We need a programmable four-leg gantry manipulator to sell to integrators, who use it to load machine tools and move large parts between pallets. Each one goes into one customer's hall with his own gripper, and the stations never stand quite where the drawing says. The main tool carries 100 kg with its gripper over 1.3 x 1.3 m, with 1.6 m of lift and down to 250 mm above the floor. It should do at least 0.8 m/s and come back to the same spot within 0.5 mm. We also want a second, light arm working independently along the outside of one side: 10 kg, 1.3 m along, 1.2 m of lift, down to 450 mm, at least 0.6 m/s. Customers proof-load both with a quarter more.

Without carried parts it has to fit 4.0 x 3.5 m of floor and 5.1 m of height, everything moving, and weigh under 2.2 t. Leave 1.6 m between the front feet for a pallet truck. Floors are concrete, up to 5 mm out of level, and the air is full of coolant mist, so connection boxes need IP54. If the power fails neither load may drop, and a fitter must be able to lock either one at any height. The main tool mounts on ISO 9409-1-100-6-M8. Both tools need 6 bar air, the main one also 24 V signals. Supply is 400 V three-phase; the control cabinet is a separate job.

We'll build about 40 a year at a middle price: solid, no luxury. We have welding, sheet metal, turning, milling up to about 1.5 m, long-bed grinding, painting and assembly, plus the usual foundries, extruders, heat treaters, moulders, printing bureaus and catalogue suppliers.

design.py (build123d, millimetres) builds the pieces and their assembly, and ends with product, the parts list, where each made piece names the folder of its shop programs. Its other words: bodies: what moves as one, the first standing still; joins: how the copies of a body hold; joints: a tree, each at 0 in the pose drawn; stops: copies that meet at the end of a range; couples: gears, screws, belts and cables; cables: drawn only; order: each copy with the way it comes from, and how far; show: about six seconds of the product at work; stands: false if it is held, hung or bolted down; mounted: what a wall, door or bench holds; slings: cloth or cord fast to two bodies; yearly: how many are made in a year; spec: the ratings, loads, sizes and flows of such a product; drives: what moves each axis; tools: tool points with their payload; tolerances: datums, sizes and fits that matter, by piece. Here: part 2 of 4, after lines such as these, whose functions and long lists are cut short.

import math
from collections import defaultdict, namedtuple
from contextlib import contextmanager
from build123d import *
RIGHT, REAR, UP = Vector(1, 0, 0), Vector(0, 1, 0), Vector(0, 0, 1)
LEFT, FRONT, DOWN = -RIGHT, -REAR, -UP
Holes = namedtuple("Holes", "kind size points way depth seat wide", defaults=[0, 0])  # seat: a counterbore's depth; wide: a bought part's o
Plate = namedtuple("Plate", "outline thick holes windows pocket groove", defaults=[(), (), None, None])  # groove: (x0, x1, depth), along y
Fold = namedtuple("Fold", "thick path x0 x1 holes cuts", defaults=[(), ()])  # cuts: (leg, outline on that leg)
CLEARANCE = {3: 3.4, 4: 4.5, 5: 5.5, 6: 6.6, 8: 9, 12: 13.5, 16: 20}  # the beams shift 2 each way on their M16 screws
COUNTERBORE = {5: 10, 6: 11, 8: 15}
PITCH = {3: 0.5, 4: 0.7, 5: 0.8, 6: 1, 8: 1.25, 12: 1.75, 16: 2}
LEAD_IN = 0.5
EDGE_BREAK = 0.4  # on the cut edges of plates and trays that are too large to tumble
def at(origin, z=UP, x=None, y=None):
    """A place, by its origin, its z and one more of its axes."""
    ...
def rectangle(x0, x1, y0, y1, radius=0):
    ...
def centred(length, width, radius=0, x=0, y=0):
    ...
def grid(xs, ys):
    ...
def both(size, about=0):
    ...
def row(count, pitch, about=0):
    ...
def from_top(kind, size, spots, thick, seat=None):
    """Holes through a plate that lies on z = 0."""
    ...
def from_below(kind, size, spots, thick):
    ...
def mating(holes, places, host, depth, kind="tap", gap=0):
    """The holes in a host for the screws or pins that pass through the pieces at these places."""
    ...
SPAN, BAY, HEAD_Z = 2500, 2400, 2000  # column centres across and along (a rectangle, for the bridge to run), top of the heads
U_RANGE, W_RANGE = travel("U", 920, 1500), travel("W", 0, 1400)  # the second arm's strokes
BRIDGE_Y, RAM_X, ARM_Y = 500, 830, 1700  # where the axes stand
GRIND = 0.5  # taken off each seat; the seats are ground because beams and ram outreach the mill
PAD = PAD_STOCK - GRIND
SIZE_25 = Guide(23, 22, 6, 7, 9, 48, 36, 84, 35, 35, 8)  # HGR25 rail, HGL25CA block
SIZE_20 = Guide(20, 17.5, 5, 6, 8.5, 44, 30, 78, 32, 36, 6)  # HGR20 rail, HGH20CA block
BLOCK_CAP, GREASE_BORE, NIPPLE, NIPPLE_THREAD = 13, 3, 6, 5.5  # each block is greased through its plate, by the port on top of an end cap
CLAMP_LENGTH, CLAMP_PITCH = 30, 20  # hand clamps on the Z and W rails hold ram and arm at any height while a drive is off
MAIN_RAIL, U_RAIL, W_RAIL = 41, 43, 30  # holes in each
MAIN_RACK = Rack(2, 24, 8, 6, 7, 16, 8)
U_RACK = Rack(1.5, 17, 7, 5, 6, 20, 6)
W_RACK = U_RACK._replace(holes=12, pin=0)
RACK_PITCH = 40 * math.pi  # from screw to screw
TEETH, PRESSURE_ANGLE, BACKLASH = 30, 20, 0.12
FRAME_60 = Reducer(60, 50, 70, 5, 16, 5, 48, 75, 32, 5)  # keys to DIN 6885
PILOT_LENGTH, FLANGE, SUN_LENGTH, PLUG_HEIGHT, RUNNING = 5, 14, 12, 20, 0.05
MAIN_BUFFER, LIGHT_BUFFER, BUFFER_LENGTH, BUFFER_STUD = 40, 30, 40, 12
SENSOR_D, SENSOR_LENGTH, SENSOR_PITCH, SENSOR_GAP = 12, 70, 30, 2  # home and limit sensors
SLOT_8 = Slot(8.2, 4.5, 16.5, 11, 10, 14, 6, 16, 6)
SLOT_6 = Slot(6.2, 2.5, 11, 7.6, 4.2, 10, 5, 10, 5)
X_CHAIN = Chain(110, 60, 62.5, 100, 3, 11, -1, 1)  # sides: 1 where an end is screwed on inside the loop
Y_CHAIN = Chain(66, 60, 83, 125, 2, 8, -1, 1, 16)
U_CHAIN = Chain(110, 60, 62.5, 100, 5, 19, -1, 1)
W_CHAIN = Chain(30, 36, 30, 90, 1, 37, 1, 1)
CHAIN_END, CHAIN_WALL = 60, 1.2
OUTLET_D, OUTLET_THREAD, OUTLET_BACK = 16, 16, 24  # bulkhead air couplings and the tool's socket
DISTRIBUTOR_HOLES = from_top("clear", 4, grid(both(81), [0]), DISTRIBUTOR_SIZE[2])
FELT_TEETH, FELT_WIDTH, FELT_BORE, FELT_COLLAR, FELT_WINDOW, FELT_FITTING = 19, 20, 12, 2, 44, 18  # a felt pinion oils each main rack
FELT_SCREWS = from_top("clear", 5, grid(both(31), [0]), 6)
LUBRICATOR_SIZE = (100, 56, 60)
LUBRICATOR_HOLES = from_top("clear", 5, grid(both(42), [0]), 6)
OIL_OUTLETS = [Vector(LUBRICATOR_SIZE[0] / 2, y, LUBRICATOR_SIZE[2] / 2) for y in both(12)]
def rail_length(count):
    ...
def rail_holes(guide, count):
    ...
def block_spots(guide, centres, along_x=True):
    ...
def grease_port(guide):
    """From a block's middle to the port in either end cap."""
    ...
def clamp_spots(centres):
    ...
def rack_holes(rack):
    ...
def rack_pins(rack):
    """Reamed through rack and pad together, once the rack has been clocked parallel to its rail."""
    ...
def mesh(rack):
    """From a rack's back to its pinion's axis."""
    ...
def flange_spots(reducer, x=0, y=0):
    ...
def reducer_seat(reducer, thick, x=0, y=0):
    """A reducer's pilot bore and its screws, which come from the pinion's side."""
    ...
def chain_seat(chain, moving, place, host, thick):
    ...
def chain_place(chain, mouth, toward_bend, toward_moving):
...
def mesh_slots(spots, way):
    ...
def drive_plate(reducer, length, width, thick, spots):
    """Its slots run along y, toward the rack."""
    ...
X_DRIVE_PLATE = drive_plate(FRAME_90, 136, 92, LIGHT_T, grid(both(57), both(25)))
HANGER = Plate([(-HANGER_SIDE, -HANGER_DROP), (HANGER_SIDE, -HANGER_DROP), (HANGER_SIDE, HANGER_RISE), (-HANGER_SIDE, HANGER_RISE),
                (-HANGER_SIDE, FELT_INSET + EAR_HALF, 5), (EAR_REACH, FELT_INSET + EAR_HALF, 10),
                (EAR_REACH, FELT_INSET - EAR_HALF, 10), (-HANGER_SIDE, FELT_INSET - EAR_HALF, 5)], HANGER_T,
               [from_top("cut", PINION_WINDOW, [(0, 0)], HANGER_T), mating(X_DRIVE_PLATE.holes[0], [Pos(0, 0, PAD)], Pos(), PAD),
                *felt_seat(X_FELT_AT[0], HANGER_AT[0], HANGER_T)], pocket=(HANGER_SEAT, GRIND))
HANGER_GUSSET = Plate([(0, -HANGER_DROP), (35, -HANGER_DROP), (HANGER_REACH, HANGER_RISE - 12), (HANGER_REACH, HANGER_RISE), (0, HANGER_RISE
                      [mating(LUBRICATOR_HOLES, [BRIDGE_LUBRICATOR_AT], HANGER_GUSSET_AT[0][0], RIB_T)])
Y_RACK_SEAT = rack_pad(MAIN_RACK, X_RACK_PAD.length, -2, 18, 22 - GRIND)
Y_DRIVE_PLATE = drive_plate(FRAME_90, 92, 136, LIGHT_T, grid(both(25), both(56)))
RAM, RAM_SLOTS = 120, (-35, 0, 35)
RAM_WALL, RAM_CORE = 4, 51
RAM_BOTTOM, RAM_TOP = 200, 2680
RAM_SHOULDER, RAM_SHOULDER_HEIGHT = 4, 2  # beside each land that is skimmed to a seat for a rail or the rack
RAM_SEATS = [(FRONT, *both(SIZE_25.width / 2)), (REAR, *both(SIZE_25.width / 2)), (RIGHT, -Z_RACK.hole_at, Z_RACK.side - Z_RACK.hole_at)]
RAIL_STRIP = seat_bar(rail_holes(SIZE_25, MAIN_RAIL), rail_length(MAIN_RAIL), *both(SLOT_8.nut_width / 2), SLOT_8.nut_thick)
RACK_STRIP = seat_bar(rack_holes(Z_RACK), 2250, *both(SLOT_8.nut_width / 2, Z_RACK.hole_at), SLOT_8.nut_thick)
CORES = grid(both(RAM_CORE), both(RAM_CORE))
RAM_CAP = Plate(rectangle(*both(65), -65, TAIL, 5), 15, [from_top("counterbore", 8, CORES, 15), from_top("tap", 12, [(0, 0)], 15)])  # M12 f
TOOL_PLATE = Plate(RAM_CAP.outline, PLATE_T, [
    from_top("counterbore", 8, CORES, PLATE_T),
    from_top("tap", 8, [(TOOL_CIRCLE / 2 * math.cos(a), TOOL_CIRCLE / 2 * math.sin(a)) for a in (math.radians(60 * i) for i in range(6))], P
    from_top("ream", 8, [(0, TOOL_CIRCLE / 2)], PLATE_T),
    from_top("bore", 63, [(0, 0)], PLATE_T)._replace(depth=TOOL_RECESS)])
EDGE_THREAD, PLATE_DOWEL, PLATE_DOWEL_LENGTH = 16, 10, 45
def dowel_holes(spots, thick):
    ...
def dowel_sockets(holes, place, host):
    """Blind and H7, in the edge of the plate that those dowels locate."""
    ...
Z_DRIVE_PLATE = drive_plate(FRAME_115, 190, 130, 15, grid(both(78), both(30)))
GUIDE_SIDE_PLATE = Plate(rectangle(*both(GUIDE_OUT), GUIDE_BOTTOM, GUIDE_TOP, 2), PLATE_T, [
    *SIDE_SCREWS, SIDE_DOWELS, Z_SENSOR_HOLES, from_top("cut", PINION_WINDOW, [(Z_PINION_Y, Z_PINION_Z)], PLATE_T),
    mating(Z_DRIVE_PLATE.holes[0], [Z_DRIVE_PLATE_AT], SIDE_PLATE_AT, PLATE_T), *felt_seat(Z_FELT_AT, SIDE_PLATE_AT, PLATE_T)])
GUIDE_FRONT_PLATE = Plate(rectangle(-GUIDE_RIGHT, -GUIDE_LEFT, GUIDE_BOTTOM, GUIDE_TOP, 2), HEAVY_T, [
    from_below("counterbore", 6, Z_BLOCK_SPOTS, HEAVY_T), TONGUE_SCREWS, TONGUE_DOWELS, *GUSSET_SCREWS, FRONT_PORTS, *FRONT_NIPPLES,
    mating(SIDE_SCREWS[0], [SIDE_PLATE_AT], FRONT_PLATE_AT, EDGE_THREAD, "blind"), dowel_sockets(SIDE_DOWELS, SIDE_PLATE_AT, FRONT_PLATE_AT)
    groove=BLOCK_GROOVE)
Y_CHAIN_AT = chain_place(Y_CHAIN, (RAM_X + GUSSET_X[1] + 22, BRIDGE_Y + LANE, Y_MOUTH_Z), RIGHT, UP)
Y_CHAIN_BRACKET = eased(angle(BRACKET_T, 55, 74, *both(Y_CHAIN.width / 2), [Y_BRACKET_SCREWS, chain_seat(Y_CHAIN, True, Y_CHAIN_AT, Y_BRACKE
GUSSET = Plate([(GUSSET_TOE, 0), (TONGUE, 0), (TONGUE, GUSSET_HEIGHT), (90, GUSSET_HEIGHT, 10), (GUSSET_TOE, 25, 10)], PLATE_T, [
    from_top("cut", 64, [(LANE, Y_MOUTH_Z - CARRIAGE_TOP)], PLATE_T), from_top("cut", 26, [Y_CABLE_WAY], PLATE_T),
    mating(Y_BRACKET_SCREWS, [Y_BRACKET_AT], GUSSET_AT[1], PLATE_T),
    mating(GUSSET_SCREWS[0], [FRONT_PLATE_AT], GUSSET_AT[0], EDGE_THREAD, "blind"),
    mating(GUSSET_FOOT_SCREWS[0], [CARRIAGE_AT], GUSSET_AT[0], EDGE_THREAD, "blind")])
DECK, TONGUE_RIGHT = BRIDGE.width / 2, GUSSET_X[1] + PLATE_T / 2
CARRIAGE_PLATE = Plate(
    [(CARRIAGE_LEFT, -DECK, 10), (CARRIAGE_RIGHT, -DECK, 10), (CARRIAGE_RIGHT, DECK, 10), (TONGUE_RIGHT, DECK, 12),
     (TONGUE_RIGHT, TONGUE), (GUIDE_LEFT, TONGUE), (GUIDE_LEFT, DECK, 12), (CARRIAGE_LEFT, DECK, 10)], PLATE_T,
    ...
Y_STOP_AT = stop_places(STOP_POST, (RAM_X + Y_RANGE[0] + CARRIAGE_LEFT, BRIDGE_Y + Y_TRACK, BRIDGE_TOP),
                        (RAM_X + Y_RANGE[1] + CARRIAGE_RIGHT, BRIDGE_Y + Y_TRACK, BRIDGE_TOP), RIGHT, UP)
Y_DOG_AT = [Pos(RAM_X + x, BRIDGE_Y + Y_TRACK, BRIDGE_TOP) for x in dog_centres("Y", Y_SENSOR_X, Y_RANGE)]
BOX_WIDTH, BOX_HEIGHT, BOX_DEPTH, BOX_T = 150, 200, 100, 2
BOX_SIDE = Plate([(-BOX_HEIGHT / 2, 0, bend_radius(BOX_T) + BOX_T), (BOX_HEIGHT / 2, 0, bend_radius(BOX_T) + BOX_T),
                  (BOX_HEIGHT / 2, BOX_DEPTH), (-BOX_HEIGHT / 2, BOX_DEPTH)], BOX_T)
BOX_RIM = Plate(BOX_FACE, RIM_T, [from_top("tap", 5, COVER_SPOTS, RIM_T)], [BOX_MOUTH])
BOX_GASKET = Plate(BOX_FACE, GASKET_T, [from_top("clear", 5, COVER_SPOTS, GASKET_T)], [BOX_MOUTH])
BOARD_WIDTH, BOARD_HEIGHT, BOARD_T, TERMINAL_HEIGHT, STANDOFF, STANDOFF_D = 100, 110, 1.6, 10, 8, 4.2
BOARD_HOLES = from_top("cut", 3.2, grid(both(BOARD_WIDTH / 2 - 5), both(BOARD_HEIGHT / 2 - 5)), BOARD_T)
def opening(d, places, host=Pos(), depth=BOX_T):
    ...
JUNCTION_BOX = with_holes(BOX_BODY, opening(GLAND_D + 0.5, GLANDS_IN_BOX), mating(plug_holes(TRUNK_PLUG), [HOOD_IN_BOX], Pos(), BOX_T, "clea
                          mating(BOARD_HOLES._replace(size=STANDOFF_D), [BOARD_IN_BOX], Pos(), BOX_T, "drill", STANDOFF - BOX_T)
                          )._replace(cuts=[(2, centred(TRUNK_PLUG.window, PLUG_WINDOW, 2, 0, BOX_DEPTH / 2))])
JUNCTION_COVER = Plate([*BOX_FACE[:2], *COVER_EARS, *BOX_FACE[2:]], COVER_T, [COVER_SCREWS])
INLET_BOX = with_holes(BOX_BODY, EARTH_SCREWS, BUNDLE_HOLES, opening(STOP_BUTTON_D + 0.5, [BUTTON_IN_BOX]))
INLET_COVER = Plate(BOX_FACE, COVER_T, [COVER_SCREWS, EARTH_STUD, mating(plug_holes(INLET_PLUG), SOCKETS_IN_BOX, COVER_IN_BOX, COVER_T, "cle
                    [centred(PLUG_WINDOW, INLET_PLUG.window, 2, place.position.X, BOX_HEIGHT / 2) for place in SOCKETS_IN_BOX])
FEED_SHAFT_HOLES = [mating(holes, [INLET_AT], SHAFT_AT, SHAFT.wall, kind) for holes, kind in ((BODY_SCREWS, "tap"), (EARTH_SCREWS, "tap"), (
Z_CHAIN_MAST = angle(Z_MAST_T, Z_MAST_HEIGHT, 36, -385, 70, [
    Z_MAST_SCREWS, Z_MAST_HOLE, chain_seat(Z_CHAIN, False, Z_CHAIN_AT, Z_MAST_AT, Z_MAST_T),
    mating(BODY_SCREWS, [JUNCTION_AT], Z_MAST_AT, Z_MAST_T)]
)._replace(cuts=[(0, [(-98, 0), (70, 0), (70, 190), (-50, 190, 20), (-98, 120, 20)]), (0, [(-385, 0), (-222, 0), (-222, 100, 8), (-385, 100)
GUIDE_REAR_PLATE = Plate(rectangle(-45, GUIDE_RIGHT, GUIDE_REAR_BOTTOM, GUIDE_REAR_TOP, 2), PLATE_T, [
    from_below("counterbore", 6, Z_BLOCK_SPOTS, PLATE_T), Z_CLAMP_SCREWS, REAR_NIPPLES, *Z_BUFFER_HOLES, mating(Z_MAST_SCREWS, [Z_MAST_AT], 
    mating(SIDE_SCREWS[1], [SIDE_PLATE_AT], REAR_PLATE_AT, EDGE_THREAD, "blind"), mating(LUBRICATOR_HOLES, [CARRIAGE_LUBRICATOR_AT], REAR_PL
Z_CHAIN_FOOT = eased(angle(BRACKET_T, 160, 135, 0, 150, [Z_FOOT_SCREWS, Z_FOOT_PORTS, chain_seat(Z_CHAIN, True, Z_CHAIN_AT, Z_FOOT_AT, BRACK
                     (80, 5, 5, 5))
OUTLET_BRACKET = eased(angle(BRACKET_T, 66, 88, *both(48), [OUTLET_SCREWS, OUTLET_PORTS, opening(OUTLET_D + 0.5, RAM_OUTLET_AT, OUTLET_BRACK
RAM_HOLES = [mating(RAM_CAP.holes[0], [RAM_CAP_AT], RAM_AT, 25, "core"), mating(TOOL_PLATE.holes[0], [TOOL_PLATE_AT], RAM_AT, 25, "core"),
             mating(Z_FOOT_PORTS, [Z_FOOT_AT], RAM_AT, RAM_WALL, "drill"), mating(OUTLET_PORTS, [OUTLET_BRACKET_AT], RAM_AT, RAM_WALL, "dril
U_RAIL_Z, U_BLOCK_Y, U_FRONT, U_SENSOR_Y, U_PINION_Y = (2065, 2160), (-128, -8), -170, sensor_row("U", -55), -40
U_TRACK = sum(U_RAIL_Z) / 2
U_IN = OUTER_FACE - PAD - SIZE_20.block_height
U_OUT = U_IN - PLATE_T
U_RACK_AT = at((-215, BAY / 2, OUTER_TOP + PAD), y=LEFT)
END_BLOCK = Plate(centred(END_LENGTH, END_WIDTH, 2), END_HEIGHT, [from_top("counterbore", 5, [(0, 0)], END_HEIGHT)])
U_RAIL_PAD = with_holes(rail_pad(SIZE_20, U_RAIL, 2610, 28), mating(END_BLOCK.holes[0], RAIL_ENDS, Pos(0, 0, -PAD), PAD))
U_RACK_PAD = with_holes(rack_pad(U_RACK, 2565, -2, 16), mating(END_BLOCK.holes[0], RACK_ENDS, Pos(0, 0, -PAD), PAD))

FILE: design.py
U_DRIVE_AT = Pos(U_RACK_AT.position.X - mesh(U_RACK), ARM_Y + U_PINION_Y, OUTER_TOP + PAD + MESH_SIDE + FRAME_60.reach)
U_BOTTOM, U_TOP = 2036, U_DRIVE_AT.position.Z - LIGHT_T

ARM, ARM_SLOTS = 60, (-15, 15)
ARM_CORE, ARM_VOID = 25, 34
ARM_BOTTOM, ARM_TOP = 445, 2250
ARM_X = U_OUT - 2 * W_CHAIN.radius + W_CHAIN.height + BRACKET_T + ARM / 2
ARM_AT = Pos(ARM_X, ARM_Y, ARM_BOTTOM)
W_RAIL_AT = at((ARM_X + ARM_SLOTS[0], ARM_Y + ARM / 2, 1345), REAR, UP)
W_RACK_AT = at((ARM_X + ARM_SLOTS[1] - W_RACK.hole_at, ARM_Y + ARM / 2, 1375), REAR, y=RIGHT)
ARM_RAIL_STRIP = seat_bar(rail_holes(SIZE_20, W_RAIL), rail_length(W_RAIL), *both(SLOT_6.nut_width / 2), SLOT_6.nut_thick)
ARM_RACK_STRIP = seat_bar(rack_holes(W_RACK), 1500, *both(SLOT_6.nut_width / 2, W_RACK.hole_at), SLOT_6.nut_thick)
W_IN = ARM / 2 + SIZE_20.block_height
W_OUT = W_IN + HEAVY_T
W_BLOCK_Z, W_CLAMP_Z, W_PINION_Z, W_SENSOR_Z = (1950, 2140), 2045, 2075, sensor_row("W", 1965, -1)
W_PINION_X = W_RACK_AT.position.X + mesh(W_RACK)
W_DRIVE_AT = at((W_PINION_X, ARM_Y + ARM / 2 + MESH_SIDE + FRAME_60.reach, W_PINION_Z), REAR, y=UP)
W_DRIVE_PLATE = drive_plate(FRAME_60, 104, 62, 10, grid(both(41), both(16)))
W_DRIVE_PLATE_AT = W_DRIVE_AT * Pos(0, 0, -W_DRIVE_PLATE.thick) * Rot(0, 0, 90)
W_FLOOR = W_DRIVE_PLATE_AT.position.Y - ARM_Y - W_IN  # of the drive plate's pocket
W_DOG_AT = [at((ARM_X + ARM / 2, ARM_Y + ARM_SLOTS[1], z), RIGHT, UP) for z in dog_centres("W", W_SENSOR_Z, W_RANGE)]
ARM_CAP_T, FRAME_WIDTH = 25, 50
ARM_CAP = Plate(rectangle(*both(35), -35, 90, 4), ARM_CAP_T, [
    from_top("counterbore", 5, grid(both(ARM_CORE), both(ARM_CORE)), ARM_CAP_T),
    from_top("tap", 8, [(0, W_IN + HEAVY_T / 2)], ARM_CAP_T), from_top("tap", 8, grid([0], both(12)), ARM_CAP_T)])
ARM_CAP_AT = [Pos(ARM_X, ARM_Y, ARM_TOP), at((ARM_X, ARM_Y, ARM_BOTTOM), DOWN, y=REAR)]
ARM_HOLES = [mating(ARM_CAP.holes[0], [place], ARM_AT, 16, "core") for place in ARM_CAP_AT]
SPINE_AT = at((ARM_X, ARM_Y, ARM_BOTTOM - ARM_CAP_T), DOWN, REAR)
TOOL_BAR_AT = [SPINE_AT * Pos(x, 0, PLATE_T) * Rot(0, 0, 90) for x in both(210)]
TOOL_BAR = Plate(centred(360, FRAME_WIDTH, 4), PLATE_T, [from_top("clear", 8, grid(both(13), [0]), PLATE_T),
                                                         from_top("tap", 8, grid((*both(90), *both(160)), [0]), PLATE_T)])  # M8 for cups or fingers
COUPLING_BRACKET_AT = at((ARM_X + 20, ARM_Y - 90, ARM_BOTTOM - ARM_CAP_T), y=LEFT)  # the coupling stands free above the spine
COUPLING_SCREWS = from_top("clear", 5, grid(both(17), [30]), BRACKET_T)
ARM_OUTLET_AT = COUPLING_BRACKET_AT * at((0, 0, 34), FRONT, RIGHT)
COUPLING_BRACKET = eased(angle(BRACKET_T, 54, 42, *both(27), [COUPLING_SCREWS, opening(OUTLET_D + 0.5, [ARM_OUTLET_AT], COUPLING_BRACKET_AT, BRACKET_T)]))
TOOL_SPINE = Plate(centred(470, FRAME_WIDTH, 4), PLATE_T, [
    from_top("clear", 8, grid(both(12), [0]), PLATE_T), mating(TOOL_BAR.holes[0], TOOL_BAR_AT, SPINE_AT, PLATE_T),
    mating(COUPLING_SCREWS, [COUPLING_BRACKET_AT], SPINE_AT, PLATE_T)])

U_PLATE_AT = at((U_IN, ARM_Y, 0), LEFT, y=UP)  # its x runs forward
W_PLATE_AT = at((0, ARM_Y + W_IN, 0), REAR, y=UP)  # its x runs outward
U_DECK_AT = Pos(0, ARM_Y, U_TOP)
U_LANE, U_DECK_EDGE = -111, -175
U_CHAIN_AT = chain_place(U_CHAIN, (U_LANE, ARM_Y + U_FRONT - 5, OUTER_TOP + TRAY_T + U_CHAIN.height / 2 + 2 * U_CHAIN.radius), FRONT, UP)
U_BRACKET_AT = at((U_LANE, ARM_Y + U_FRONT + 45, U_TOP + LIGHT_T), y=FRONT)
U_SHELF = U_CHAIN_AT.position.Z + 2 * U_CHAIN.radius - U_CHAIN.height / 2 - SHELF_T - U_BRACKET_AT.position.Z
U_HEEL, U_TOE, U_TIP = U_LANE - U_DECK_EDGE + 44, U_LANE - U_DECK_EDGE, -U_CHAIN.width / 2
U_BRACKET_SCREWS = from_top("clear", 6, grid(both(11, (U_HEEL + U_TOE) / 2), [14]), SHELF_T)
U_CHAIN_BRACKET = Fold(SHELF_T, [(0, 0), (45, 0), (45, U_SHELF), (112, U_SHELF)], U_TIP, U_HEEL,
                       [U_BRACKET_SCREWS, chain_seat(U_CHAIN, True, U_CHAIN_AT, U_BRACKET_AT, SHELF_T)],
                       [(0, rectangle(U_TIP, U_TOE, 0, 45)), (1, [(U_TIP, 0), (U_TOE, 0), (U_TOE, 70, 60), (U_TIP, U_SHELF - 30)])])
W_LANE = U_FRONT + 17
W_CHAIN_AT = chain_place(W_CHAIN, (U_OUT + W_CHAIN.height / 2 - 2 * W_CHAIN.radius, ARM_Y + W_LANE, 1280), UP, LEFT)
W_MAST_AT = at((U_OUT - TRAY_T, ARM_Y + U_FRONT - 2 * TRAY_T, 2190), REAR, UP)
W_MAST_SCREWS = Holes("clear", 5, [Vector(x, 0, 26) for x in (14, 36)], REAR, TRAY_T)
W_CHAIN_MAST = eased(angle(TRAY_T, 48, 46, 0, 230, [W_MAST_SCREWS, chain_seat(W_CHAIN, False, W_CHAIN_AT, W_MAST_AT, TRAY_T)]))
W_EDGE = U_FRONT - 2 * BRACKET_T
W_FOOT_AT = at((ARM_X - ARM / 2, ARM_Y + W_EDGE, 1225), LEFT, UP)
W_FOOT_SCREWS = from_top("clear", 5, grid([57], [y - W_EDGE for y in ARM_SLOTS]), BRACKET_T)
W_CHAIN_FOOT = eased(angle(BRACKET_T, 44, ARM / 2 - W_EDGE, 0, 115, [W_FOOT_SCREWS, chain_seat(W_CHAIN, True, W_CHAIN_AT, W_FOOT_AT, BRACKET_T)]))
GAUGE_BRACKET_AT = at((U_OUT, ARM_Y - 118, 2130), LEFT, DOWN)
GAUGE_SCREWS = from_top("clear", 5, grid(both(9, 2130 - U_TRACK), [24]), BRACKET_T)
GAUGE_STEM, GAUGE_REACH = 10, 14
GAUGE_AT = GAUGE_BRACKET_AT * at((45, BRACKET_T, 58), REAR, y=LEFT)
GAUGE_BRACKET = eased(angle(BRACKET_T, 100, 34, 0, 90, [GAUGE_SCREWS, opening(GAUGE_STEM + 0.5, [GAUGE_AT], GAUGE_BRACKET_AT, BRACKET_T)]))
TEE_AT = GAUGE_AT * Pos(0, 0, -BRACKET_T)  # the gauge screws into it through the bracket
TEE_THREAD = from_top("fine", GAUGE_STEM, [(0, 0)], 0)._replace(depth=12)
TEE_PORTS = [Vector(x, 28, -14) for x in both(8)]
GUARD_RADIUS, GUARD_DEPTH, GUARD_WALL, GUARD_MOUTH = 27, 30, 3, 13  # a cup over the W pinion, open to the rack
GUARD_SCREWS = from_top("clear", 5, grid([42], both(14)), 6)
GUARD_AT = at((W_PINION_X, ARM_Y + W_IN, W_PINION_Z), FRONT, RIGHT)

W_BOTTOM, W_TOP = ARM_BOTTOM + BUFFER_LENGTH + W_RANGE[1], ARM_TOP - BUFFER_LENGTH + W_RANGE[0]
W_STEP, W_TIP, W_TRACK, W_ROOT = -ARM_X - 58, -ARM_X + 49, -ARM_X - ARM_SLOTS[0], PLATE_T / 2 - U_IN
# The deck is screwed to travel plate and lift plate, and braces their corner; its slots set the U mesh.
U_DECK_SPOTS, U_DECK_REAR = [*grid([-W_ROOT], (-100, -40, 20)), *grid((-322, -348), [W_IN + HEAVY_T / 2])], 125
ARM_DISTRIBUTOR_AT = U_DECK_AT * Pos(-264, U_DECK_REAR - 18, LIGHT_T)
U_DECK = Plate([(U_OUT + ADJUST, U_FRONT, 4), (U_DECK_EDGE, U_FRONT, 4), (U_DECK_EDGE, U_DECK_REAR, 4), (-W_STEP, U_DECK_REAR, 4),
                (-W_STEP, 40, 20), (U_OUT + ADJUST, -122, 20)], LIGHT_T, [
    from_top("slot", 8, U_DECK_SPOTS, LIGHT_T), *reducer_seat(FRAME_60, LIGHT_T, U_DRIVE_AT.position.X, U_PINION_Y),
    mating(U_BRACKET_SCREWS, [U_BRACKET_AT], U_DECK_AT, LIGHT_T), mating(DISTRIBUTOR_HOLES, [ARM_DISTRIBUTOR_AT], U_DECK_AT, LIGHT_T)],
    mesh_slots(U_DECK_SPOTS, RIGHT))
W_PLATE_SCREWS = from_top("counterbore", 8, grid([W_ROOT], (2048, 2089, 2140, 2195, 2245)), HEAVY_T)
W_PLATE_DOWELS = dowel_holes(grid([W_ROOT], (2068, 2220)), HEAVY_T)
W_SENSOR_HOLES = from_top("fine", SENSOR_D, grid([-ARM_X - ARM / 2 - DOG_HEIGHT / 2], W_SENSOR_Z), HEAVY_T)
W_CLAMP_SCREWS = from_top("counterbore", 5, clamp_spots([(W_TRACK, W_CLAMP_Z)]), HEAVY_T)
W_NIPPLES = from_top("tap", NIPPLE, grid([W_TRACK], (W_BLOCK_Z[0] - grease_port(SIZE_20), W_BLOCK_Z[1] + grease_port(SIZE_20))), HEAVY_T)
W_NECK = HEAD_Z + 8  # as deep as the column heads allow: the arm's swing twists it
LIFT_PLATE = Plate([(-U_IN, U_BOTTOM), (-U_OUT, U_BOTTOM, 8), (-U_OUT + 10, W_NECK, 4), (-U_OUT + 45, W_NECK, 8), (-U_OUT + 45, W_BOTTOM, 4),
                    (W_TIP, W_BOTTOM, 4), (W_TIP, W_TOP, 4), (W_STEP + 35, W_TOP, 10), (W_STEP, U_TOP, 4), (-U_IN, U_TOP)], HEAVY_T, [
    from_top("counterbore", 5, block_spots(SIZE_20, grid([W_TRACK], W_BLOCK_Z), False), HEAVY_T), W_PLATE_SCREWS, W_PLATE_DOWELS, W_SENSOR_HOLES,
    W_CLAMP_SCREWS, W_NIPPLES, from_top("cut", 2 * GUARD_RADIUS, [(-W_PINION_X, W_PINION_Z)], HEAVY_T),
    mating(W_DRIVE_PLATE.holes[0], [W_DRIVE_PLATE_AT], W_PLATE_AT, W_FLOOR), mating(GUARD_SCREWS, [GUARD_AT], W_PLATE_AT, HEAVY_T),
    mating(from_top("slot", 8, U_DECK_SPOTS[3:], LIGHT_T), [U_DECK_AT], W_PLATE_AT, EDGE_THREAD, "blind")],
    pocket=(centred(68, 106, 8, -W_PINION_X, W_PINION_Z), HEAVY_T - W_FLOOR))
U_SENSOR_HOLES = from_top("fine", SENSOR_D, [(-y, U_TRACK) for y in U_SENSOR_Y], PLATE_T)
U_NIPPLES = from_top("tap", NIPPLE, grid([grease_port(SIZE_20) - y for y in U_BLOCK_Y], U_RAIL_Z), PLATE_T)
TRAVEL_PLATE = Plate(rectangle(-W_IN, -U_FRONT, U_BOTTOM, U_TOP, 1), PLATE_T, [
    from_top("counterbore", 5, block_spots(SIZE_20, grid([-y for y in U_BLOCK_Y], U_RAIL_Z)), PLATE_T), U_SENSOR_HOLES, U_NIPPLES,
    mating(W_MAST_SCREWS, [W_MAST_AT], U_PLATE_AT, PLATE_T), mating(GAUGE_SCREWS, [GAUGE_BRACKET_AT], U_PLATE_AT, PLATE_T),
    mating(W_PLATE_SCREWS, [W_PLATE_AT], U_PLATE_AT, EDGE_THREAD, "blind"), dowel_sockets(W_PLATE_DOWELS, W_PLATE_AT, U_PLATE_AT),
    mating(from_top("slot", 8, U_DECK_SPOTS[:3], LIGHT_T), [U_DECK_AT], U_PLATE_AT, EDGE_THREAD, "blind")])
U_STOP_AT = stop_places(STOP_POST, (OUTER_FACE, ARM_Y + U_RANGE[0] + U_FRONT, U_TRACK), (OUTER_FACE, ARM_Y + U_RANGE[1] + W_OUT, U_TRACK), REAR, LEFT)
U_DOG_AT = [at((OUTER_FACE, ARM_Y + y, U_TRACK), LEFT, REAR) for y in dog_centres("U", U_SENSOR_Y, U_RANGE)]

# ---------------------------------------------------------------- trays
X_LANE, TROUGH_Z, TROUGH_SLOT = 14, 2075, (56, 170, 10)
TROUGH_AT = at((OUTER_BACK, 0, TROUGH_Z), y=RIGHT)  # its x runs forward
X_CHAIN_AT = chain_place(X_CHAIN, (X_LANE, BRIDGE_Y + 195, TROUGH_Z + TRAY_T + X_CHAIN.height / 2 + 2 * X_CHAIN.radius), REAR, UP)
CHAIN_TROUGH = with_holes(channel(TRAY_T, 126, 110, 80, -2250, -RUNWAY.start + CAP_T, 6, 97),
                          chain_seat(X_CHAIN, False, X_CHAIN_AT, TROUGH_AT, TRAY_T)
                          )._replace(cuts=[(1, centred(TROUGH_SLOT[1], TROUGH_SLOT[0], TROUGH_SLOT[2], 0, CABLE_SLOT_X - OUTER_BACK))])
X_BRACKET_AT = at((RUNWAY_X[0] - 20, BRIDGE_Y + 225, SADDLE_TOP), y=LEFT)
X_SHELF = X_CHAIN_AT.position.Z + 2 * X_CHAIN.radius - X_CHAIN.height / 2 - SHELF_T - SADDLE_TOP
X_BRACKET_SCREWS = from_top("clear", 6, grid(both(17), [15]), SHELF_T)
X_CHAIN_BRACKET = eased(Fold(SHELF_T, [(0, 0), (50, 0), (50, X_SHELF), (192, X_SHELF)], *both(CHAIN_END / 2),
                             [X_BRACKET_SCREWS, chain_seat(X_CHAIN, True, X_CHAIN_AT, X_BRACKET_AT, SHELF_T)]))
X_SENSOR_HOLES = from_top("fine", SENSOR_D, grid([X_SENSOR_X], X_SENSOR_Y), PLATE_T)
X_NIPPLES = from_top("tap", NIPPLE, grid([0], both(X_BLOCK_Y + grease_port(SIZE_25))), PLATE_T)
SADDLE = Plate(rectangle(*both(SADDLE_WIDTH / 2), SADDLE_FRONT, SADDLE_REAR, 4), PLATE_T, [
    from_top("counterbore", 6, block_spots(SIZE_25, grid([0], both(X_BLOCK_Y)), False), PLATE_T), X_SENSOR_HOLES, X_NIPPLES,
    *dowelled_seat(LUG, LUG_AT[:2], SADDLE_AT[0], PLATE_T), mating(X_BRACKET_SCREWS, [X_BRACKET_AT], SADDLE_AT[0], PLATE_T)])
Y_TRAY_AT = Pos(0, BRIDGE_Y + DECK, Y_CHAIN_AT.position.Z - Y_CHAIN.height / 2 - TRAY_T)
Y_CHAIN_TRAY = with_holes(channel(TRAY_T, 80, 76, 50, 430, 2415, 5, 65), chain_seat(Y_CHAIN, False, Y_CHAIN_AT, Y_TRAY_AT, TRAY_T))
BRIDGE_TRAY_AT = at((sum(RUNWAY_X) / 2, BRIDGE_Y - DECK, BRIDGE_Z - 36), y=FRONT)
BRIDGE_DRIP_TRAY = eased(channel(BOX_T, 50, 68, 50, *both(1090), 5, 59), (5, 5, 30, 30))
OUTER_TRAY_AT = at((OUTER_FACE, BAY / 2, 1935), y=LEFT)
OUTER_DRIP_TRAY = channel(BOX_T, 100, 110, 60, *both(BAY / 2 - 205), 5, 101)
U_TRAY_WIDTH = U_CHAIN.width + 14
U_TRAY_AT = at((U_LANE + U_TRAY_WIDTH / 2, 0, OUTER_TOP), y=LEFT)
U_TRAY_SCREWS = from_top("clear", 5, grid([RUNWAY.start + 8], both(U_CHAIN.width / 4, U_TRAY_WIDTH / 2)), TRAY_T)
U_TRAY_HOLES = chain_seat(U_CHAIN, False, U_CHAIN_AT, U_TRAY_AT, TRAY_T)
U_CHAIN_TRAY = Fold(TRAY_T, [(0, 28), (0, 0), (U_TRAY_WIDTH, 0), (U_TRAY_WIDTH, 28)], RUNWAY.start - 20, 680, [U_TRAY_SCREWS, U_TRAY_HOLES])
CABLE_HOOK = eased(Fold(BOX_T, [(0, 0), (40, 0), (40, 24), (131, 24), (131, 6)], *both(16), [from_top("clear", 5, grid(both(8), [16]), BOX_T)]))
CABLE_HOOK_AT = [at((x, BRIDGE_Y + 45, BRIDGE_Z), DOWN, y=REAR) for x in row(4, 400, sum(RUNWAY_X) / 2)]
BRIDGE_DISTRIBUTOR_AT = at((680, BRIDGE_Y + DECK, BRIDGE_TOP - 30), REAR, LEFT)
BRIDGE_EARTH = Holes("tap", 6, [Vector(BRIDGE.start + 22, DECK, BRIDGE.height / 2)], FRONT, BRIDGE.wall)

RUNWAY_HOLES = [[mating(RAIL_STOP.holes[0], stops, place, RUNWAY.wall), mating(DOG.holes[0], dogs, place, RUNWAY.wall)]
                for stops, dogs, place in zip(X_STOP_AT, X_DOG_AT, RUNWAY_AT)]
OUTER_HOLES = [mating(holes, places, OUTER_AT, OUTER.wall) for holes, places in (
    (STOP_POST.holes[0], U_STOP_AT), (DOG.holes[0], U_DOG_AT), (CHAIN_TROUGH.holes[0], [TROUGH_AT]),
    (OUTER_DRIP_TRAY.holes[0], [OUTER_TRAY_AT]), (U_TRAY_SCREWS, [U_TRAY_AT]), (U_TRAY_HOLES, [U_TRAY_AT]))]
BRIDGE_HOLES = [mating(holes, places, BRIDGE_AT, BRIDGE.wall) for holes, places in (
    (STOP_POST.holes[0], Y_STOP_AT), (DOG.holes[0], Y_DOG_AT), (Y_CHAIN_TRAY.holes[0], [Y_TRAY_AT]),
    (BRIDGE_DRIP_TRAY.holes[0], [BRIDGE_TRAY_AT]), (DISTRIBUTOR_HOLES, [BRIDGE_DISTRIBUTOR_AT]), (CABLE_HOOK.holes[0], CABLE_HOOK_AT))] + [BRIDGE_EARTH]


# ================================================================ features
STANDING, HANGING = (Align.CENTER, Align.CENTER, Align.MIN), (Align.CENTER, Align.CENTER, Align.MAX)


def rounded(outline):
    """Each corner of an outline as (start, middle, end) of its arc; a sharp one has them all alike."""
    corners = [Vector(*c[:2]) for c in outline]
    for i, corner in enumerate(corners):
        radius = outline[i][2] if len(outline[i]) > 2 else 0
        back, on = (corners[i - 1] - corner).normalized(), (corners[(i + 1) % len(corners)] - corner).normalized()
        half = math.radians(back.get_angle(on)) / 2
        reach = radius / math.tan(half)
        yield corner + back * reach, corner + (back + on).normalized() * (radius / math.sin(half) - radius), corner + on * reach


def contour(outline, plane=Plane.XY):
    arcs = list(rounded(outline))
    with BuildSketch(plane) as sketch:
        with BuildLine():
            for (start, middle, end), following in zip(arcs, arcs[1:] + arcs[:1]):
                if (end - start).length > 1e-6:
                    ThreePointArc(start, middle, end)
                if (following[0] - end).length > 1e-6:
                    Line(end, following[0])
        make_face()
    return sketch.sketch


def diameter(holes):
    return (holes.wide or CLEARANCE[holes.size]) if holes.kind in ("clear", "counterbore") else holes.size

def drilled_depth(holes):
    """A blind thread's tap drill goes three pitches further."""
    return holes.depth + 3 * PITCH[holes.size]


def mouths(holes, sunk=0):
    return [Plane(p + holes.way * sunk, z_dir=-holes.way).location for p in holes.points]


def drill(groups):
    for holes in groups:
        with Locations(mouths(holes)):
            if holes.kind == "counterbore":
                CounterBoreHole(diameter(holes) / 2, COUNTERBORE[holes.size] / 2, holes.seat, holes.depth)
            elif holes.kind != "slot":
                Hole(diameter(holes) / 2, holes.depth)
            if holes.kind in ("bore", "paired", "socket"):
                Cone(holes.size / 2, holes.size / 2 + LEAD_IN, LEAD_IN, align=HANGING, mode=Mode.SUBTRACT)
            if holes.kind == "socket":
                with Locations((0, 0, -holes.depth)):
                    Cone(0, holes.size / 2, 0.3 * holes.size, align=HANGING, mode=Mode.SUBTRACT)
            if holes.kind == "blind":
                Hole((holes.size - PITCH[holes.size]) / 2, drilled_depth(holes))


def leg_plane(fold, leg):
    start, end = (Vector(0, *p) for p in fold.path[leg:leg + 2])
    return Plane(start, x_dir=RIGHT, z_dir=RIGHT.cross((end - start).normalized()))


def bend_angles(fold):
    ways = [math.atan2(b[1] - a[1], b[0] - a[0]) for a, b in zip(fold.path, fold.path[1:])]
    return [(second - first + math.pi) % math.tau - math.pi for first, second in zip(ways, ways[1:])]


def folded_section(fold):
    """The sheet lies to the left of its path."""
    inner, outer = bend_radius(fold.thick), bend_radius(fold.thick) + fold.thick
    normals = [leg_plane(fold, leg).z_dir for leg in range(len(fold.path) - 1)]
    near, far = [], []
    for (y, z), before, after, turn in zip(fold.path, normals[:1] + normals, normals + normals[-1:], [0, *bend_angles(fold), 0]):
        shift = (before + after) * (fold.thick / (1 + before.dot(after)))
        near.append((y, z, turn and (outer if turn > 0 else inner)))
        far.append((y + shift.Y, z + shift.Z, turn and (inner if turn > 0 else outer)))
    return contour(near + far[::-1], Plane.YZ.offset(fold.x0))


def tube_piece(tube, holes=()):
    with BuildPart() as part:
        with BuildSketch(Plane.YZ.offset(tube.start)):
            with Locations((0, tube.height / 2)):
                RectangleRounded(tube.width, tube.height, tube.radius)
                RectangleRounded(tube.width - 2 * tube.wall, tube.height - 2 * tube.wall, tube.radius - tube.wall, mode=Mode.SUBTRACT)
        extrude(amount=tube.end - tube.start)
        drill(holes)
    return part.part


def bar_piece(bar):
    with BuildPart() as part:
        extrude(contour(rectangle(*both(bar.length / 2), bar.y0, bar.y1)), bar.thick, UP)
        if bar.shoulder is not None:
            extrude(contour(rectangle(*both(bar.length / 2), bar.y0, bar.shoulder)), bar.thick + GRIND, UP)
        drill(bar.holes)
    return part.part


def plate_piece(plate):
    with BuildPart() as part:
        extrude(contour(plate.outline), plate.thick, UP)
        for window in plate.windows:
            extrude(contour(window), plate.thick, UP, mode=Mode.SUBTRACT)
        if plate.pocket:
            extrude(contour(plate.pocket[0], Plane.XY.offset(plate.thick)), plate.pocket[1], DOWN, mode=Mode.SUBTRACT)
        if plate.groove:
            x0, x1, depth = plate.groove
            ys = [corner[1] for corner in plate.outline]
            extrude(contour(rectangle(x0, x1, min(ys), max(ys)), Plane.XY.offset(plate.thick)), depth, DOWN, mode=Mode.SUBTRACT)
        drill(plate.holes)
    return part.part


def folded_piece(fold):
    with BuildPart() as part:
        extrude(folded_section(fold), fold.x1 - fold.x0, RIGHT)
        for leg, outline in fold.cuts:
            extrude(contour(outline, leg_plane(fold, leg)), fold.thick + bend_radius(fold.thick), both=True, mode=Mode.SUBTRACT)
        drill(fold.holes)
    return part.part


def sheet_sides(blank, thick):
    """The faces that the laser didn't cut: none of their edges runs through the sheet."""
    return [face for face in blank.faces() if all(abs(edge.length - thick) > 1e-3 for edge in face.edges())]


def cut_edges(sides):
    """The blank's outline on those sides."""
    edges = [edge for side in sides for edge in side.outer_wire().edges()]
    return [edge for edge in edges if edges.count(edge) == 1]


def dressed(blank, thick):
    with BuildPart() as part:
        add(blank)
        chamfer(cut_edges(sheet_sides(part.part, thick)), EDGE_BREAK)
    return part.part


def panel_piece(fold):
    with BuildPart() as part:
        add(folded_piece(fold))
        split(bisect_by=Plane.XY.offset(part.part.bounding_box().max.Z - PANEL_SEAT), keep=Keep.BOTTOM)
    return part.part


def t_slots(slot, side, places):
    """The slots of all four faces of a square extrusion."""
    half = [(slot.mouth / 2, -2), (slot.mouth / 2, slot.lip), (slot.width / 2, slot.lip), (slot.width / 2, slot.shoulder), (slot.floor / 2, slot.depth)]
    outline = half + [(-x, depth) for x, depth in half[::-1]]
    with BuildSketch() as sketch:
        with PolarLocations(0, 4):
            with Locations([(x, -side / 2) for x in places]):
                Polygon(*outline, align=None)
    return sketch.sketch


def ram_land(way, start, end, height=GRIND):
    """The outline of a land on the face that looks that way."""
    return [tuple(way * out + UP.cross(way) * along)[:2] for out, along, _ in rectangle(RAM / 2, RAM / 2 + height, start, end)]


def ram_section():
    """As extruded."""
    with BuildSketch() as sketch:
        RectangleRounded(RAM, RAM, 4)
        for way, start, end in RAM_SEATS:
            Polygon(*ram_land(way, start, end), align=None)
            Polygon(*ram_land(way, start - RAM_SHOULDER, start, RAM_SHOULDER_HEIGHT), align=None)
        with BuildSketch(mode=Mode.SUBTRACT) as void:
            Rectangle(RAM - 2 * RAM_WALL, RAM - 2 * RAM_WALL)
            with PolarLocations(0, 4):
                with Locations([(x, RAM / 2) for x in RAM_SLOTS]):
                    Rectangle(SLOT_8.width + 6, 2 * SLOT_8.depth + 6, mode=Mode.SUBTRACT)
            with GridLocations(RAM, RAM, 2, 2):
                Rectangle(2 * SLOT_8.depth + 6, 2 * SLOT_8.depth + 6, mode=Mode.SUBTRACT)
            fillet(void.vertices(), 1)
        add(t_slots(SLOT_8, RAM, RAM_SLOTS), mode=Mode.SUBTRACT)
        with Locations(CORES):
            Circle((8 - PITCH[8]) / 2, mode=Mode.SUBTRACT)
    return sketch.sketch


def arm_section():
    with BuildSketch() as sketch:
        RectangleRounded(ARM, ARM, 2)
        RectangleRounded(ARM_VOID, ARM_VOID, 4, mode=Mode.SUBTRACT)
        with PolarLocations(ARM_VOID / 2, 4):
            RectangleRounded(20, 13, 2, mode=Mode.SUBTRACT)
        add(t_slots(SLOT_6, ARM, ARM_SLOTS), mode=Mode.SUBTRACT)
        with Locations(grid(both(ARM_CORE), both(ARM_CORE))):
            Circle((5 - PITCH[5]) / 2, mode=Mode.SUBTRACT)
    return sketch.sketch


# ================================================================ made pieces
def make_column_shaft():
    return tube_piece(SHAFT)


def make_feed_column_shaft():
    return tube_piece(SHAFT, FEED_SHAFT_HOLES)


def make_base_plate():
    return dressed(plate_piece(BASE_PLATE), BASE_PLATE.thick)


def make_long_rib():
    return plate_piece(LONG_RIB)


def make_short_rib():
    return plate_piece(SHORT_RIB)


def make_long_foot_panel():
    return panel_piece(LONG_FOOT_PANEL)


def make_short_foot_panel():
    return panel_piece(SHORT_FOOT_PANEL)


def make_long_wide_head_panel():
    return panel_piece(LONG_WIDE_HEAD_PANEL)


def make_short_wide_head_panel():
    return panel_piece(SHORT_WIDE_HEAD_PANEL)


def make_long_narrow_head_panel():
    return panel_piece(LONG_NARROW_HEAD_PANEL)


def make_short_narrow_head_panel():
    return panel_piece(SHORT_NARROW_HEAD_PANEL)


def make_wide_head_plate():
    return dressed(plate_piece(WIDE_HEAD_PLATE), WIDE_HEAD_PLATE.thick)


def make_narrow_head_plate():
    return dressed(plate_piece(NARROW_HEAD_PLATE), NARROW_HEAD_PLATE.thick)


def make_left_runway():
    return tube_piece(RUNWAY, [vent(RUNWAY), *RUNWAY_HOLES[0]])


def make_right_runway():
    return tube_piece(RUNWAY, [vent(RUNWAY), *RUNWAY_HOLES[1]])


def make_outer_beam():
    return tube_piece(OUTER, [vent(OUTER), *OUTER_HOLES])


def make_bridge_beam():
    return tube_piece(BRIDGE, [vent(BRIDGE), *BRIDGE_HOLES])


def make_runway_cap():
    return plate_piece(RUNWAY_CAP)


def make_outer_cap():
    return plate_piece(OUTER_CAP)


def make_bridge_cap():
    return plate_piece(BRIDGE_CAP)


def make_runway_foot():
    return plate_piece(RUNWAY_FOOT)


def make_outer_foot():
    return plate_piece(OUTER_FOOT)


def make_hanger_gusset():
    return plate_piece(HANGER_GUSSET)


def make_drive_hanger():
    return plate_piece(HANGER)


def make_bridge_lug():
    return bar_piece(LUG)


def make_rail_pad():
    return bar_piece(RAIL_PAD)


def make_datum_strip():
    return bar_piece(DATUM_STRIP)


def make_x_rack_pad():
    return bar_piece(X_RACK_PAD)


def make_y_rack_seat():
    return bar_piece(Y_RACK_SEAT)


def make_u_rail_pad():
    return bar_piece(U_RAIL_PAD)


def make_u_rack_pad():
    return bar_piece(U_RACK_PAD)


def make_saddle():
    return plate_piece(SADDLE)


def make_rail_stop():
    return plate_piece(RAIL_STOP)


def make_arm_cap():
    return plate_piece(ARM_CAP)


def make_x_drive_plate():
    return plate_piece(X_DRIVE_PLATE)


def make_y_drive_plate():
    return plate_piece(Y_DRIVE_PLATE)


def make_z_drive_plate():
    return plate_piece(Z_DRIVE_PLATE)


def make_w_drive_plate():
    return plate_piece(W_DRIVE_PLATE)


def make_end_block():
    return plate_piece(END_BLOCK)


def make_sensor_dog():
    return plate_piece(DOG)


def make_stop_post():
    return plate_piece(STOP_POST)


def make_carriage_plate():
    return plate_piece(CARRIAGE_PLATE)


def make_guide_front_plate():
    return plate_piece(GUIDE_FRONT_PLATE)


def make_guide_side_plate():
    return plate_piece(GUIDE_SIDE_PLATE)


def make_guide_rear_plate():
    return plate_piece(GUIDE_REAR_PLATE)


def make_travel_plate():
    return plate_piece(TRAVEL_PLATE)


def make_lift_plate():
    return plate_piece(LIFT_PLATE)


def make_u_deck():
    return plate_piece(U_DECK)


def make_guide_gusset():
    return plate_piece(GUSSET)


def make_tool_spine():
    return plate_piece(TOOL_SPINE)


def make_tool_bar():
    return plate_piece(TOOL_BAR)


def make_ram_cap():
    return plate_piece(RAM_CAP)


def make_tool_plate():
    return plate_piece(TOOL_PLATE)


def make_rail_strip():
    return bar_piece(RAIL_STRIP)


def make_rack_strip():
    return bar_piece(RACK_STRIP)


def make_arm_rail_strip():
    return bar_piece(ARM_RAIL_STRIP)


def make_arm_rack_strip():
    return bar_piece(ARM_RACK_STRIP)


def make_chain_trough():
    return dressed(folded_piece(CHAIN_TROUGH), CHAIN_TROUGH.thick)


def make_y_chain_tray():
    return dressed(folded_piece(Y_CHAIN_TRAY), Y_CHAIN_TRAY.thick)


def make_u_chain_tray():
    return dressed(folded_piece(U_CHAIN_TRAY), U_CHAIN_TRAY.thick)


def make_bridge_drip_tray():
    return dressed(folded_piece(BRIDGE_DRIP_TRAY), BRIDGE_DRIP_TRAY.thick)


def make_outer_drip_tray():
    return dressed(folded_piece(OUTER_DRIP_TRAY), OUTER_DRIP_TRAY.thick)


def make_x_chain_bracket():
    return folded_piece(X_CHAIN_BRACKET)


def make_u_chain_bracket():
    return folded_piece(U_CHAIN_BRACKET)


def make_z_chain_mast():
    return dressed(folded_piece(Z_CHAIN_MAST), Z_CHAIN_MAST.thick)


def make_w_chain_mast():
    return folded_piece(W_CHAIN_MAST)


def make_w_chain_foot():
    return folded_piece(W_CHAIN_FOOT)


def make_junction_box():
    return folded_piece(JUNCTION_BOX)


def make_junction_cover():
    return plate_piece(JUNCTION_COVER)


def make_inlet_box():
    return folded_piece(INLET_BOX)


def make_inlet_cover():
    return plate_piece(INLET_COVER)


def make_box_side():
    return plate_piece(BOX_SIDE)


def make_box_rim():
    return plate_piece(BOX_RIM)


def make_box_gasket():
    return plate_piece(BOX_GASKET)


def make_outlet_bracket():
    return folded_piece(OUTLET_BRACKET)


def make_coupling_bracket():
    return folded_piece(COUPLING_BRACKET)


def make_z_chain_foot():
    return folded_piece(Z_CHAIN_FOOT)


def make_y_chain_bracket():
    return folded_piece(Y_CHAIN_BRACKET)


def make_gauge_bracket():
    return folded_piece(GAUGE_BRACKET)


def make_cable_hook():
    return folded_piece(CABLE_HOOK)


def make_ram():
    with BuildPart() as part:
        extrude(ram_section(), RAM_TOP - RAM_BOTTOM, UP)
        for seat in RAM_SEATS:
            extrude(contour(ram_land(*seat)), RAM_TOP - RAM_BOTTOM, UP, mode=Mode.SUBTRACT)
        drill(RAM_HOLES)
    return part.part


def make_second_arm():
    with BuildPart() as part:
        extrude(arm_section(), ARM_TOP - ARM_BOTTOM, UP)
        drill(ARM_HOLES)
    return part.part


def make_pinion_guard():
    with BuildPart() as part:
        extrude(contour(rectangle(0, 50, *both(21), 6)), GUARD_SCREWS.depth, UP)
        Cylinder(GUARD_RADIUS + GUARD_WALL, GUARD_DEPTH + GUARD_WALL, align=STANDING)
        fillet(part.edges().sort_by(Axis.Z)[-1], 2)
        Cylinder(GUARD_RADIUS, GUARD_DEPTH, align=STANDING, mode=Mode.SUBTRACT)
        split(bisect_by=Plane.YZ.offset(-GUARD_MOUTH))
        drill([GUARD_SCREWS])
    return part.part


def make_junction_board():
    return plate_piece(Plate(centred(BOARD_WIDTH, BOARD_HEIGHT), BOARD_T, [BOARD_HOLES]))


# ================================================================ bought pieces
def rail_section(guide, play=0):
    side, waist, top = guide.width / 2 + play, guide.width / 2 - 3 + play, guide.height
    half = [(side, 0), (side, 0.25 * top + play), (waist, 0.25 * top + 3 + play), (waist, 0.75 * top - 3 - play), (side, 0.75 * top - play), (side, top + play)]
    return contour(half + [(-y, z) for y, z in half[::-1]], Plane.YZ)


def make_rail(guide, count):
    with BuildPart() as part:
        extrude(rail_section(guide), rail_length(count) / 2, both=True)
        drill([rail_holes(guide, count)])
    return part.part


def block_holes(guide):
    return from_top("tap", guide.screw, block_spots(guide, [(0, 0)]), guide.block_height)._replace(depth=guide.thread)


def make_block(guide):
    """Steel body, two end caps with wipers, and on each a grease port in its O-ring; both are pierced."""
    with BuildPart() as part:
        extrude(contour(rectangle(*both(guide.block_width / 2), 5, guide.block_height, 1), Plane.YZ), guide.block_length / 2 - BLOCK_CAP, both=True)
        extrude(contour(rectangle(*both(guide.block_width / 2 - 1), 5.5, guide.block_height - 1, 2), Plane.YZ), guide.block_length / 2, both=True)
        with Locations([(x, 0, guide.block_height) for x in both(grease_port(guide))]):
            Cylinder(5, 2, align=HANGING)
            Hole(GREASE_BORE / 2, 3)
        extrude(rail_section(guide, RUNNING), guide.block_length, both=True, mode=Mode.SUBTRACT)
        drill([block_holes(guide)])
    return part.part


def clamp_holes(guide):
    return from_top("tap", guide.screw, clamp_spots([(0, 0)]), guide.block_height)._replace(depth=guide.thread)


def make_rail_clamp(guide):
    """Body, spindle and lever, with the jaws open."""
    with BuildPart() as part:
        extrude(contour(rectangle(*both(guide.block_width / 2), 5, guide.block_height, 1), Plane.YZ), CLAMP_LENGTH / 2, both=True)
        with Locations(at((0, -guide.block_width / 2, guide.block_height / 2), FRONT, LEFT)):
            Cylinder(6, 46, align=STANDING)
            with Locations((25, 0, 41)):
                Box(60, 8, 6)
        extrude(rail_section(guide, 0.3), CLAMP_LENGTH, both=True, mode=Mode.SUBTRACT)
        drill([clamp_holes(guide)])
    return part.part


def make_grease_nipple():
    """DIN 71412 A."""
    with BuildPart() as part:
        with BuildSketch(Plane.XZ):
            Polygon((0, -NIPPLE_THREAD), (NIPPLE / 2, -NIPPLE_THREAD), (NIPPLE / 2, 3), (2.2, 4), (2.2, 5.5), (3.25, 7), (2, 10), (0, 10), align=None)
        revolve(axis=Axis.Z)
        with BuildSketch():
            RegularPolygon(3.5, 6, major_radius=False)
        extrude(amount=3)
    return part.part


def make_rack(rack):
    """Along x, with its back on y = 0 and a gap between two teeth at x = 0."""
    pitch, end, flank = math.pi * rack.module, rack.holes * RACK_PITCH / 2, math.tan(math.radians(PRESSURE_ANGLE))
    root, tip = rack.side - 2.25 * rack.module, rack.side
    foot, land = pitch / 4 + 1.25 * rack.module * flank, pitch / 4 - rack.module * flank
    middles = [(i + 0.5) * pitch for i in range(-int(end / pitch + 0.01), int(end / pitch + 0.01))]
    teeth = [corner for x in middles for corner in ((x - foot, root), (x - land, tip), (x + land, tip), (x + foot, root))]
    with BuildPart() as part:
        with BuildSketch():
            Polygon((-end, 0), (end, 0), (end, root), *teeth[::-1], (-end, root), align=None)
        extrude(amount=rack.side)
        drill([rack_holes(rack), rack_pins(rack)] if rack.pin else [rack_holes(rack)])
    return part.part


def key_top(reducer):
    return reducer.shaft / 2 + 0.35 * reducer.key


def hub_middle(drive):
    return (-drive.reducer.reach + drive.rack.side - PILOT_LENGTH - 1) / 2


def gear_outline(module, teeth, plane):
    """Involute, with a tooth on +x."""
    radius = module * teeth / 2
    base, root, tip = radius * math.cos(math.radians(PRESSURE_ANGLE)), radius - 1.25 * module, radius + module

    def involute(r):
        return math.tan(math.acos(base / r)) - math.acos(base / r)

    def flank(r, tooth, side):
        turn = math.tau * tooth / teeth + side * ((math.pi * module / 2 - BACKLASH) / 2 / radius + involute(radius) - involute(max(r, base)))
        return r * math.cos(turn), r * math.sin(turn)

    radii = (base, (base + radius) / 2, radius, (radius + tip) / 2, tip)
    with BuildSketch(plane) as sketch:
        with BuildLine():
            for tooth in range(teeth):
                Spline(*(flank(r, tooth, -1) for r in radii))
                Line(flank(tip, tooth, -1), flank(tip, tooth, 1))
                Spline(*(flank(r, tooth, 1) for r in radii[::-1]))
                Polyline(flank(base, tooth, 1), flank(root, tooth, 1), flank(root, tooth + 1, -1), flank(base, tooth + 1, -1))
        make_face()
    return sketch.sketch


def make_pinion(drive):
    """In its reducer's frame, with the keyway on +x."""
    reducer = drive.reducer
    with BuildPart() as part:
        extrude(gear_outline(drive.rack.module, TEETH, Plane.XY.offset(-reducer.reach)), drive.rack.side, UP)
        with Locations((0, 0, -PILOT_LENGTH - 1)):
            Cylinder(reducer.hub / 2, reducer.reach - PILOT_LENGTH - 2, align=HANGING)
        Hole(reducer.shaft / 2 + 0.01)
        extrude(contour(rectangle(0, key_top(reducer) + 0.2, *both(reducer.key / 2 + 0.01))), reducer.reach, DOWN, mode=Mode.SUBTRACT)
        drill([pinion_screw(drive)])
    return part.part

def make_felt_pinion():
    with BuildPart() as part:
        extrude(gear_outline(MAIN_RACK.module, FELT_TEETH, Plane.XY.offset(-0.1)), FELT_WIDTH - 0.2, DOWN)
        Hole(FELT_BORE / 2 + RUNNING)
    return part.part


def make_felt_axle(wall):
    """A flange that shuts the window and has the oil fitting, a stem through that wall, and the journal between two collars."""
    stem, collar, journal = -wall - FELT_COLLAR, FELT_BORE / 2 + 4, FELT_BORE / 2
    with BuildPart() as part:
        with BuildSketch(Plane.XZ):
            Polygon((0, FELT_FITTING), (5, FELT_FITTING), (5, 0), (collar, 0), (collar, stem), (journal, stem), (journal, stem - FELT_WIDTH),
                    (collar, stem - FELT_WIDTH), (collar, stem - FELT_WIDTH - FELT_COLLAR), (0, stem - FELT_WIDTH - FELT_COLLAR), align=None)
        revolve(axis=Axis.Z)
        extrude(contour(centred(78, FELT_WINDOW + 6, FELT_WINDOW / 2 + 3)), FELT_SCREWS.depth, UP)
        drill([FELT_SCREWS])
    return part.part


def make_lubricator():
    """Foot, pump, cartridge and two outlets."""
    length, width, height = LUBRICATOR_SIZE
    with BuildPart() as part:
        extrude(contour(centred(length, width, 6)), LUBRICATOR_HOLES.depth, UP)
        extrude(contour(centred(length - 30, width, 6)), height - 20, UP)
        Cylinder(width / 2 - 2, height, align=STANDING)
        with Locations([Plane(outlet, z_dir=RIGHT) for outlet in OIL_OUTLETS]):
            Cylinder(5, 20, align=HANGING)
        drill([LUBRICATOR_HOLES])
    return part.part


def pinion_screw(drive):
    reducer = drive.reducer
    return Holes("tap", reducer.set_screw, [Vector(reducer.hub / 2, 0, hub_middle(drive))], LEFT, reducer.hub / 2 - key_top(reducer))


def flange_holes(reducer):
    return from_below("tap", reducer.screw, flange_spots(reducer), FLANGE)


def motor_place(drive):
    """The motor's flange on its reducer; its plugs look along its y."""
    length = drive.reducer.length
    return (at((drive.elbow, 0, length), RIGHT, y=UP) if drive.elbow else Pos(0, 0, length)) * Rot(0, 0, drive.plug_turn)


def carrier(drive):
    """The planet carrier's radius and its ends."""
    return 0.3 * drive.reducer.frame, FLANGE + 6, 0.55 * drive.reducer.length


def rotor_stub(drive):
    """It ends as the sun in the carrier, or as the bevel pinion beside the shaft."""
    return drive.elbow - drive.reducer.shaft / 2 - 1 if drive.elbow else drive.reducer.length - carrier(drive)[2] + SUN_LENGTH


def make_reducer(drive):
    reducer, (radius, low, high) = drive.reducer, carrier(drive)
    with BuildPart() as part:
        extrude(contour(centred(reducer.frame, reducer.frame, 5)), FLANGE, UP)
        Cylinder(reducer.pilot / 2 - 0.02, PILOT_LENGTH, align=HANGING)
        Cylinder(reducer.circle / 2 - reducer.screw - 1, reducer.length - 2, align=STANDING)
        if drive.elbow:
            extrude(contour(centred(reducer.frame, reducer.frame, 8), Plane.XY.offset(reducer.length)), drive.motor / 2 + 3, both=True)
            with Locations(motor_place(drive)):
                Cylinder(drive.motor / 2 - 4, drive.elbow, align=HANGING)
        extrude(contour(centred(drive.motor, drive.motor, 5), Plane(motor_place(drive))), -FLANGE)
        with Locations((0, 0, low - 0.1)):
            Cylinder(radius + 0.5, high - low + 0.2, align=STANDING, mode=Mode.SUBTRACT)
        with Locations((0, 0, reducer.length + 10.5 if drive.elbow else low)):
            Cylinder(reducer.shaft / 2 + RUNNING, 2 * reducer.length, align=HANGING, mode=Mode.SUBTRACT)
        with Locations(motor_place(drive)):
            Hole(drive.motor / 8 + 0.5, rotor_stub(drive) + 3)
        drill([flange_holes(reducer)])
    return part.part


def make_output_shaft(drive):
    reducer, (radius, low, high) = drive.reducer, carrier(drive)
    with BuildPart() as part:
        with Locations((0, 0, -reducer.reach)):
            Cylinder(reducer.shaft / 2, reducer.reach + (reducer.length + 10 if drive.elbow else high), align=STANDING)
        chamfer(part.edges().sort_by(Axis.Z)[0], LEAD_IN)
        with Locations((0, 0, low)):
            Cylinder(radius, high - low, align=STANDING)
        if not drive.elbow:
            with Locations((0, 0, high)):
                Hole(drive.motor / 8 + 0.3, SUN_LENGTH + 0.5)
        extrude(contour(rectangle(0, key_top(reducer), *both(reducer.key / 2)), Plane.XY.offset(-PILOT_LENGTH - 2)), reducer.reach - PILOT_LENGTH - 5, DOWN)
    return part.part


def plugs(drive):
    """Power and encoder, on the motor."""
    return [Vector(0, drive.motor / 2 + PLUG_HEIGHT, z) for z in (0.4 * drive.motor_length, drive.motor_length - 16)]


def make_servo(drive):
    """Flange, fluted body, encoder cap, two plugs and the heads of its four screws."""
    side, length = drive.motor, drive.motor_length
    corners = grid(both(0.4 * side), both(0.4 * side))
    with BuildPart() as part:
        extrude(contour(centred(side, side, 5)), 8, UP)
        with BuildSketch():
            Rectangle(side, side)
            with Locations(grid(both(side / 2), both(side / 2))):
                RectangleRounded(0.4 * side, 0.4 * side, 5, mode=Mode.SUBTRACT)
        extrude(amount=length - 30)
        Cylinder(0.45 * side, length, align=STANDING)
        chamfer(part.edges().sort_by(Axis.Z)[-1], 3)
        with Locations([(x, y, 8) for x, y in corners]):
            Cylinder(side / 16, side / 14, align=STANDING)
        with Locations([Plane(p, z_dir=REAR) for p in plugs(drive)]):
            Cylinder(10, PLUG_HEIGHT + side / 8, align=HANGING)
        Cylinder(side / 8 + RUNNING, length - 9.5, align=STANDING, mode=Mode.SUBTRACT)
        with Locations((0, 0, 19.9)):
            Cylinder(side / 4 + 0.5, length / 2 + 0.2, align=STANDING, mode=Mode.SUBTRACT)
    return part.part
